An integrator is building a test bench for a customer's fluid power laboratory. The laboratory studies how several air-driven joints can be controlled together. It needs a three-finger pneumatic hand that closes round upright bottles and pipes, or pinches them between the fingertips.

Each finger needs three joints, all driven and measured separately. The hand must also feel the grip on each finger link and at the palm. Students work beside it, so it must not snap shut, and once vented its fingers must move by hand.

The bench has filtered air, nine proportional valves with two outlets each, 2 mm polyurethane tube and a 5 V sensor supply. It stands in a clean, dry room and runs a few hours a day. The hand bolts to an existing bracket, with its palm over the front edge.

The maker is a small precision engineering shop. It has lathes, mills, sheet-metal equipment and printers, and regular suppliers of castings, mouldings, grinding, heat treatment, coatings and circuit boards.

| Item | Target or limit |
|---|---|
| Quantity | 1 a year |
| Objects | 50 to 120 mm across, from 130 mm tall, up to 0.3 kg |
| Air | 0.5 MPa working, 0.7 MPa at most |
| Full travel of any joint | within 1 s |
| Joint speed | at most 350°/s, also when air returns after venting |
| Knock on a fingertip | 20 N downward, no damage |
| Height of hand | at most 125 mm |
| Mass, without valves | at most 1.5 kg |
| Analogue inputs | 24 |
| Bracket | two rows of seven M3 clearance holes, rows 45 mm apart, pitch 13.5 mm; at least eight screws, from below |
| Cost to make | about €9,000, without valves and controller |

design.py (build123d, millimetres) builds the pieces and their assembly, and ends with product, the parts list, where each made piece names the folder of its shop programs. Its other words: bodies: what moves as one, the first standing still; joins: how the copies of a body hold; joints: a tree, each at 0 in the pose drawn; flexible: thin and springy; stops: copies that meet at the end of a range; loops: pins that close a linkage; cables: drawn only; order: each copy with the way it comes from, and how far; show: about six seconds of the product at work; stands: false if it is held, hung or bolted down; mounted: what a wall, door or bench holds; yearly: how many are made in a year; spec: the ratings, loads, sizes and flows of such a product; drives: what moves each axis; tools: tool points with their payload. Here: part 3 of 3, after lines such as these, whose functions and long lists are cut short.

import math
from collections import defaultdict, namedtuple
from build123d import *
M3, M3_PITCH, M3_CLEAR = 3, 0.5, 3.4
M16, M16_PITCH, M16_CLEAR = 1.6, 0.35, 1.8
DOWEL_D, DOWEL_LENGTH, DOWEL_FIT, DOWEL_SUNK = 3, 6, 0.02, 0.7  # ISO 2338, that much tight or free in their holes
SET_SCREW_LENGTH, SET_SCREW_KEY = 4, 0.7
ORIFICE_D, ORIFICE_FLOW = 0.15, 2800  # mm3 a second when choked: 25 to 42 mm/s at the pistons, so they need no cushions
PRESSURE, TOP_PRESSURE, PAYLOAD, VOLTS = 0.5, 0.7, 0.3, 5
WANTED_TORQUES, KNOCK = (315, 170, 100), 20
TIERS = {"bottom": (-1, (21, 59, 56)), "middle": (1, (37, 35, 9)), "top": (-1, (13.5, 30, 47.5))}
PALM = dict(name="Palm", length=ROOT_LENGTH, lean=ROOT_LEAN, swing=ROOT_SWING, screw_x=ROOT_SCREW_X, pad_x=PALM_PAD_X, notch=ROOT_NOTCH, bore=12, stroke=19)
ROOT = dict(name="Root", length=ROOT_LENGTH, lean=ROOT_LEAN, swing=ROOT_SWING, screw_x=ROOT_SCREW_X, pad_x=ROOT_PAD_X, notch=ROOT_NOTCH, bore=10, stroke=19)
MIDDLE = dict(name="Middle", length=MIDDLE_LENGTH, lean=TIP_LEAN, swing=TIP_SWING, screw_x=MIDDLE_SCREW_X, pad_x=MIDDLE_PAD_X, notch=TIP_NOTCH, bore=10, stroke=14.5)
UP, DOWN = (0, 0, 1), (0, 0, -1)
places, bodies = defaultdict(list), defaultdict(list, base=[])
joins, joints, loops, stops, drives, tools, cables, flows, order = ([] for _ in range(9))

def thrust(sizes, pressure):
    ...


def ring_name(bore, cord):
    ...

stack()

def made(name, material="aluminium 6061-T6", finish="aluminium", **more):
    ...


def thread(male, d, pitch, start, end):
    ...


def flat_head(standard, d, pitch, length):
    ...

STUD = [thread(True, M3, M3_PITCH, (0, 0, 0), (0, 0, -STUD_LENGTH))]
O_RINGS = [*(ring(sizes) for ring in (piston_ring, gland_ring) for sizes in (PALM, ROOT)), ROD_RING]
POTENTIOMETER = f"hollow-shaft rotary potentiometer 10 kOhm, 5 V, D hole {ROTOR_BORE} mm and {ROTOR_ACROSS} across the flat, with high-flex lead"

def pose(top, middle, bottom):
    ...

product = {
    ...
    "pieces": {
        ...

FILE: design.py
        **made("Pad", "rubber NBR", "black rubber"), **made("Link liner", "rubber NBR", "black rubber"), **made("Palm liner", "rubber NBR", "black rubber"),
        **{ring_name(bore, cord): {"bought": f"ORING {bore:g}x{cord:g}", "material": "rubber NBR"} for bore, cord in O_RINGS},  # fitted with grease
        "Restrictor": {"bought": f"barb fitting M3 for 2 mm air tube, with gasket and {ORIFICE_D} mm orifice", "material": "brass", "finish": "nickel", "threads": STUD},
        "Barb": {"bought": "barb fitting M3 for 2 mm air tube, with gasket", "material": "brass", "finish": "nickel", "threads": STUD},
        "Elbow": {"bought": "banjo barb elbow M3 for 2 mm air tube, with gaskets", "material": "brass", "finish": "nickel", "threads": STUD},
        "Dowel": {"bought": f"ISO2338 {DOWEL_D}x{DOWEL_LENGTH}", "finish": "blackened steel"},
        "Set screw": {"bought": f"ISO4026 M1.6x{SET_SCREW_LENGTH}"},
        "E-clip": {"bought": "DIN6799 2.3"},
        "Angle sensor": {"bought": POTENTIOMETER, "material": "PBT-GF30", "finish": "black plastic", "grams": 0.5},
        "Angle rotor": {"bought": POTENTIOMETER, "material": "acetal (POM)", "finish": "white plastic", "grams": 0.1},
        "Force sensor": {"bought": "button force sensor 50 N on its board, amplified, 5 V 5 mA, with high-flex lead", "material": "PBT-GF30", "finish": "black plastic", "grams": 2},
        "Sensor socket": {"bought": "JST SH socket SM03B-SRSS-TB, 3 ways, 1 A", "material": "PA6", "finish": "white plastic", "grams": 0.1},
        "Output socket": {"bought": "JST SH socket SM09B-SRSS-TB, 9 ways, 1 A", "material": "PA6", "finish": "white plastic", "grams": 0.2},
        "Sensor plug": {"bought": "JST SH plug SHR-03V-S-B, 3 ways, keyed", "material": "PA6", "finish": "white plastic", "grams": 0.1},
        "Board spacer": {"bought": "nylon spacer 6 x 3.2 x 2.5", "material": "PA6", "finish": "white plastic"},
        "Cable tie": {"bought": "nylon cable tie 2.5 mm", "material": "PA6", "finish": "white plastic", "flexible": True},
        **flat_head("DIN 7991 countersunk socket screw", M3, M3_PITCH, 6), **flat_head("DIN 7991 countersunk socket screw", M3, M3_PITCH, 8),
        **flat_head("DIN 965 countersunk screw", M16, M16_PITCH, 4), **flat_head("DIN 965 countersunk screw", M16, M16_PITCH, 8),
        **{f"Cap screw {size}": {"bought": f"ISO4762 {size}", "finish": "stainless steel"} for size in ("M3x12", "M3x10", "M1.6x5", "M1.6x6")},
        "Board screw": {"bought": "nylon socket cap screw M3x6", "material": "PA6", "finish": "white plastic", "threads": [thread(True, M3, M3_PITCH, (0, 0, 0), (0, 0, -6))]},
        "Nut M1.6": {"bought": "ISO4032 M1.6"},
    },
    "bodies": dict(bodies),
    "joins": joins,  # every steel screw and nut, and the studs in the piston rods, also take medium thread locker
    "joints": joints,
    "loops": loops,
    "stops": stops,
    "drives": drives,
    "tools": tools,
    # Air, 0.5 MPa (0.7 at most), about 9 l/min: from the bench's air unit and its 5 micron filter through a soft-start valve and nine proportional 5/3
    #   valves, which run on the bench's 24 V, 3 A supply. Each tier's port block takes six tagged tubes, each through a restrictor
    #   that meters air in and out, one to each port of its J1, J2 and J3 cylinders.
    # Sensor rail, 5 V, 25 mA a tier: from the bench's controller to the output socket of each sensor board. Seven three-core
    #   leads (5 V, signal, ground) reach the tier's three angle sensors and four force sensors; their signals leave by that socket.
    # The stop button is on the bench: it cuts the valves' 24 V and vents the air. The hand has no motors, brakes or fans.
    "cables": cables,
    "order": order,
    "show": [
        {"move": pose((0, 0, 0), (0, 0, 0), (0, 0, 0)), "seconds": 1.3},
        {"move": pose((55, 0, 0), (55, 0, 0), (55, 0, 0)), "seconds": 0.9},
        {"move": pose((55, 65, 56), (55, 65, 56), (55, 65, 56)), "seconds": 1.2},
        {"move": pose((20, 20, 10), (20, 20, 10), (20, 20, 10)), "seconds": 1},
        {"move": pose((75, 85, 50), (75, 85, 50), (75, 85, 50)), "seconds": 1.2},
        {"move": pose(*(TIERS[name][1] for name in ("top", "middle", "bottom"))), "seconds": 1.2},
    ],
    "stands": False,
    "mounted": ["Catch tray-1"],
    "spec": {
        "grams": 1390,
        "volts": VOLTS,
        "flows": flows,
        "work": [
            {"drive": f"top J{k + 1} stroke", "by": "fluid", "out": f"top J{k + 1}", "travel": sizes["swing"], "newtons": wanted, "rated": thrust(sizes, PRESSURE)}
            for k, (sizes, wanted) in enumerate(zip((PALM, ROOT, MIDDLE), WANTED_TORQUES))
        ],
        "loads": [
            *({"in": copy, "bar": 10 * TOP_PRESSURE} for copy in ("Port block-1", "Palm cylinder-1", "Root cylinder-1")),
            {"on": tools[-1]["on"], "newtons": KNOCK, "way": list(DOWN), "at": tools[-1]["at"]},
        ],
    },
}
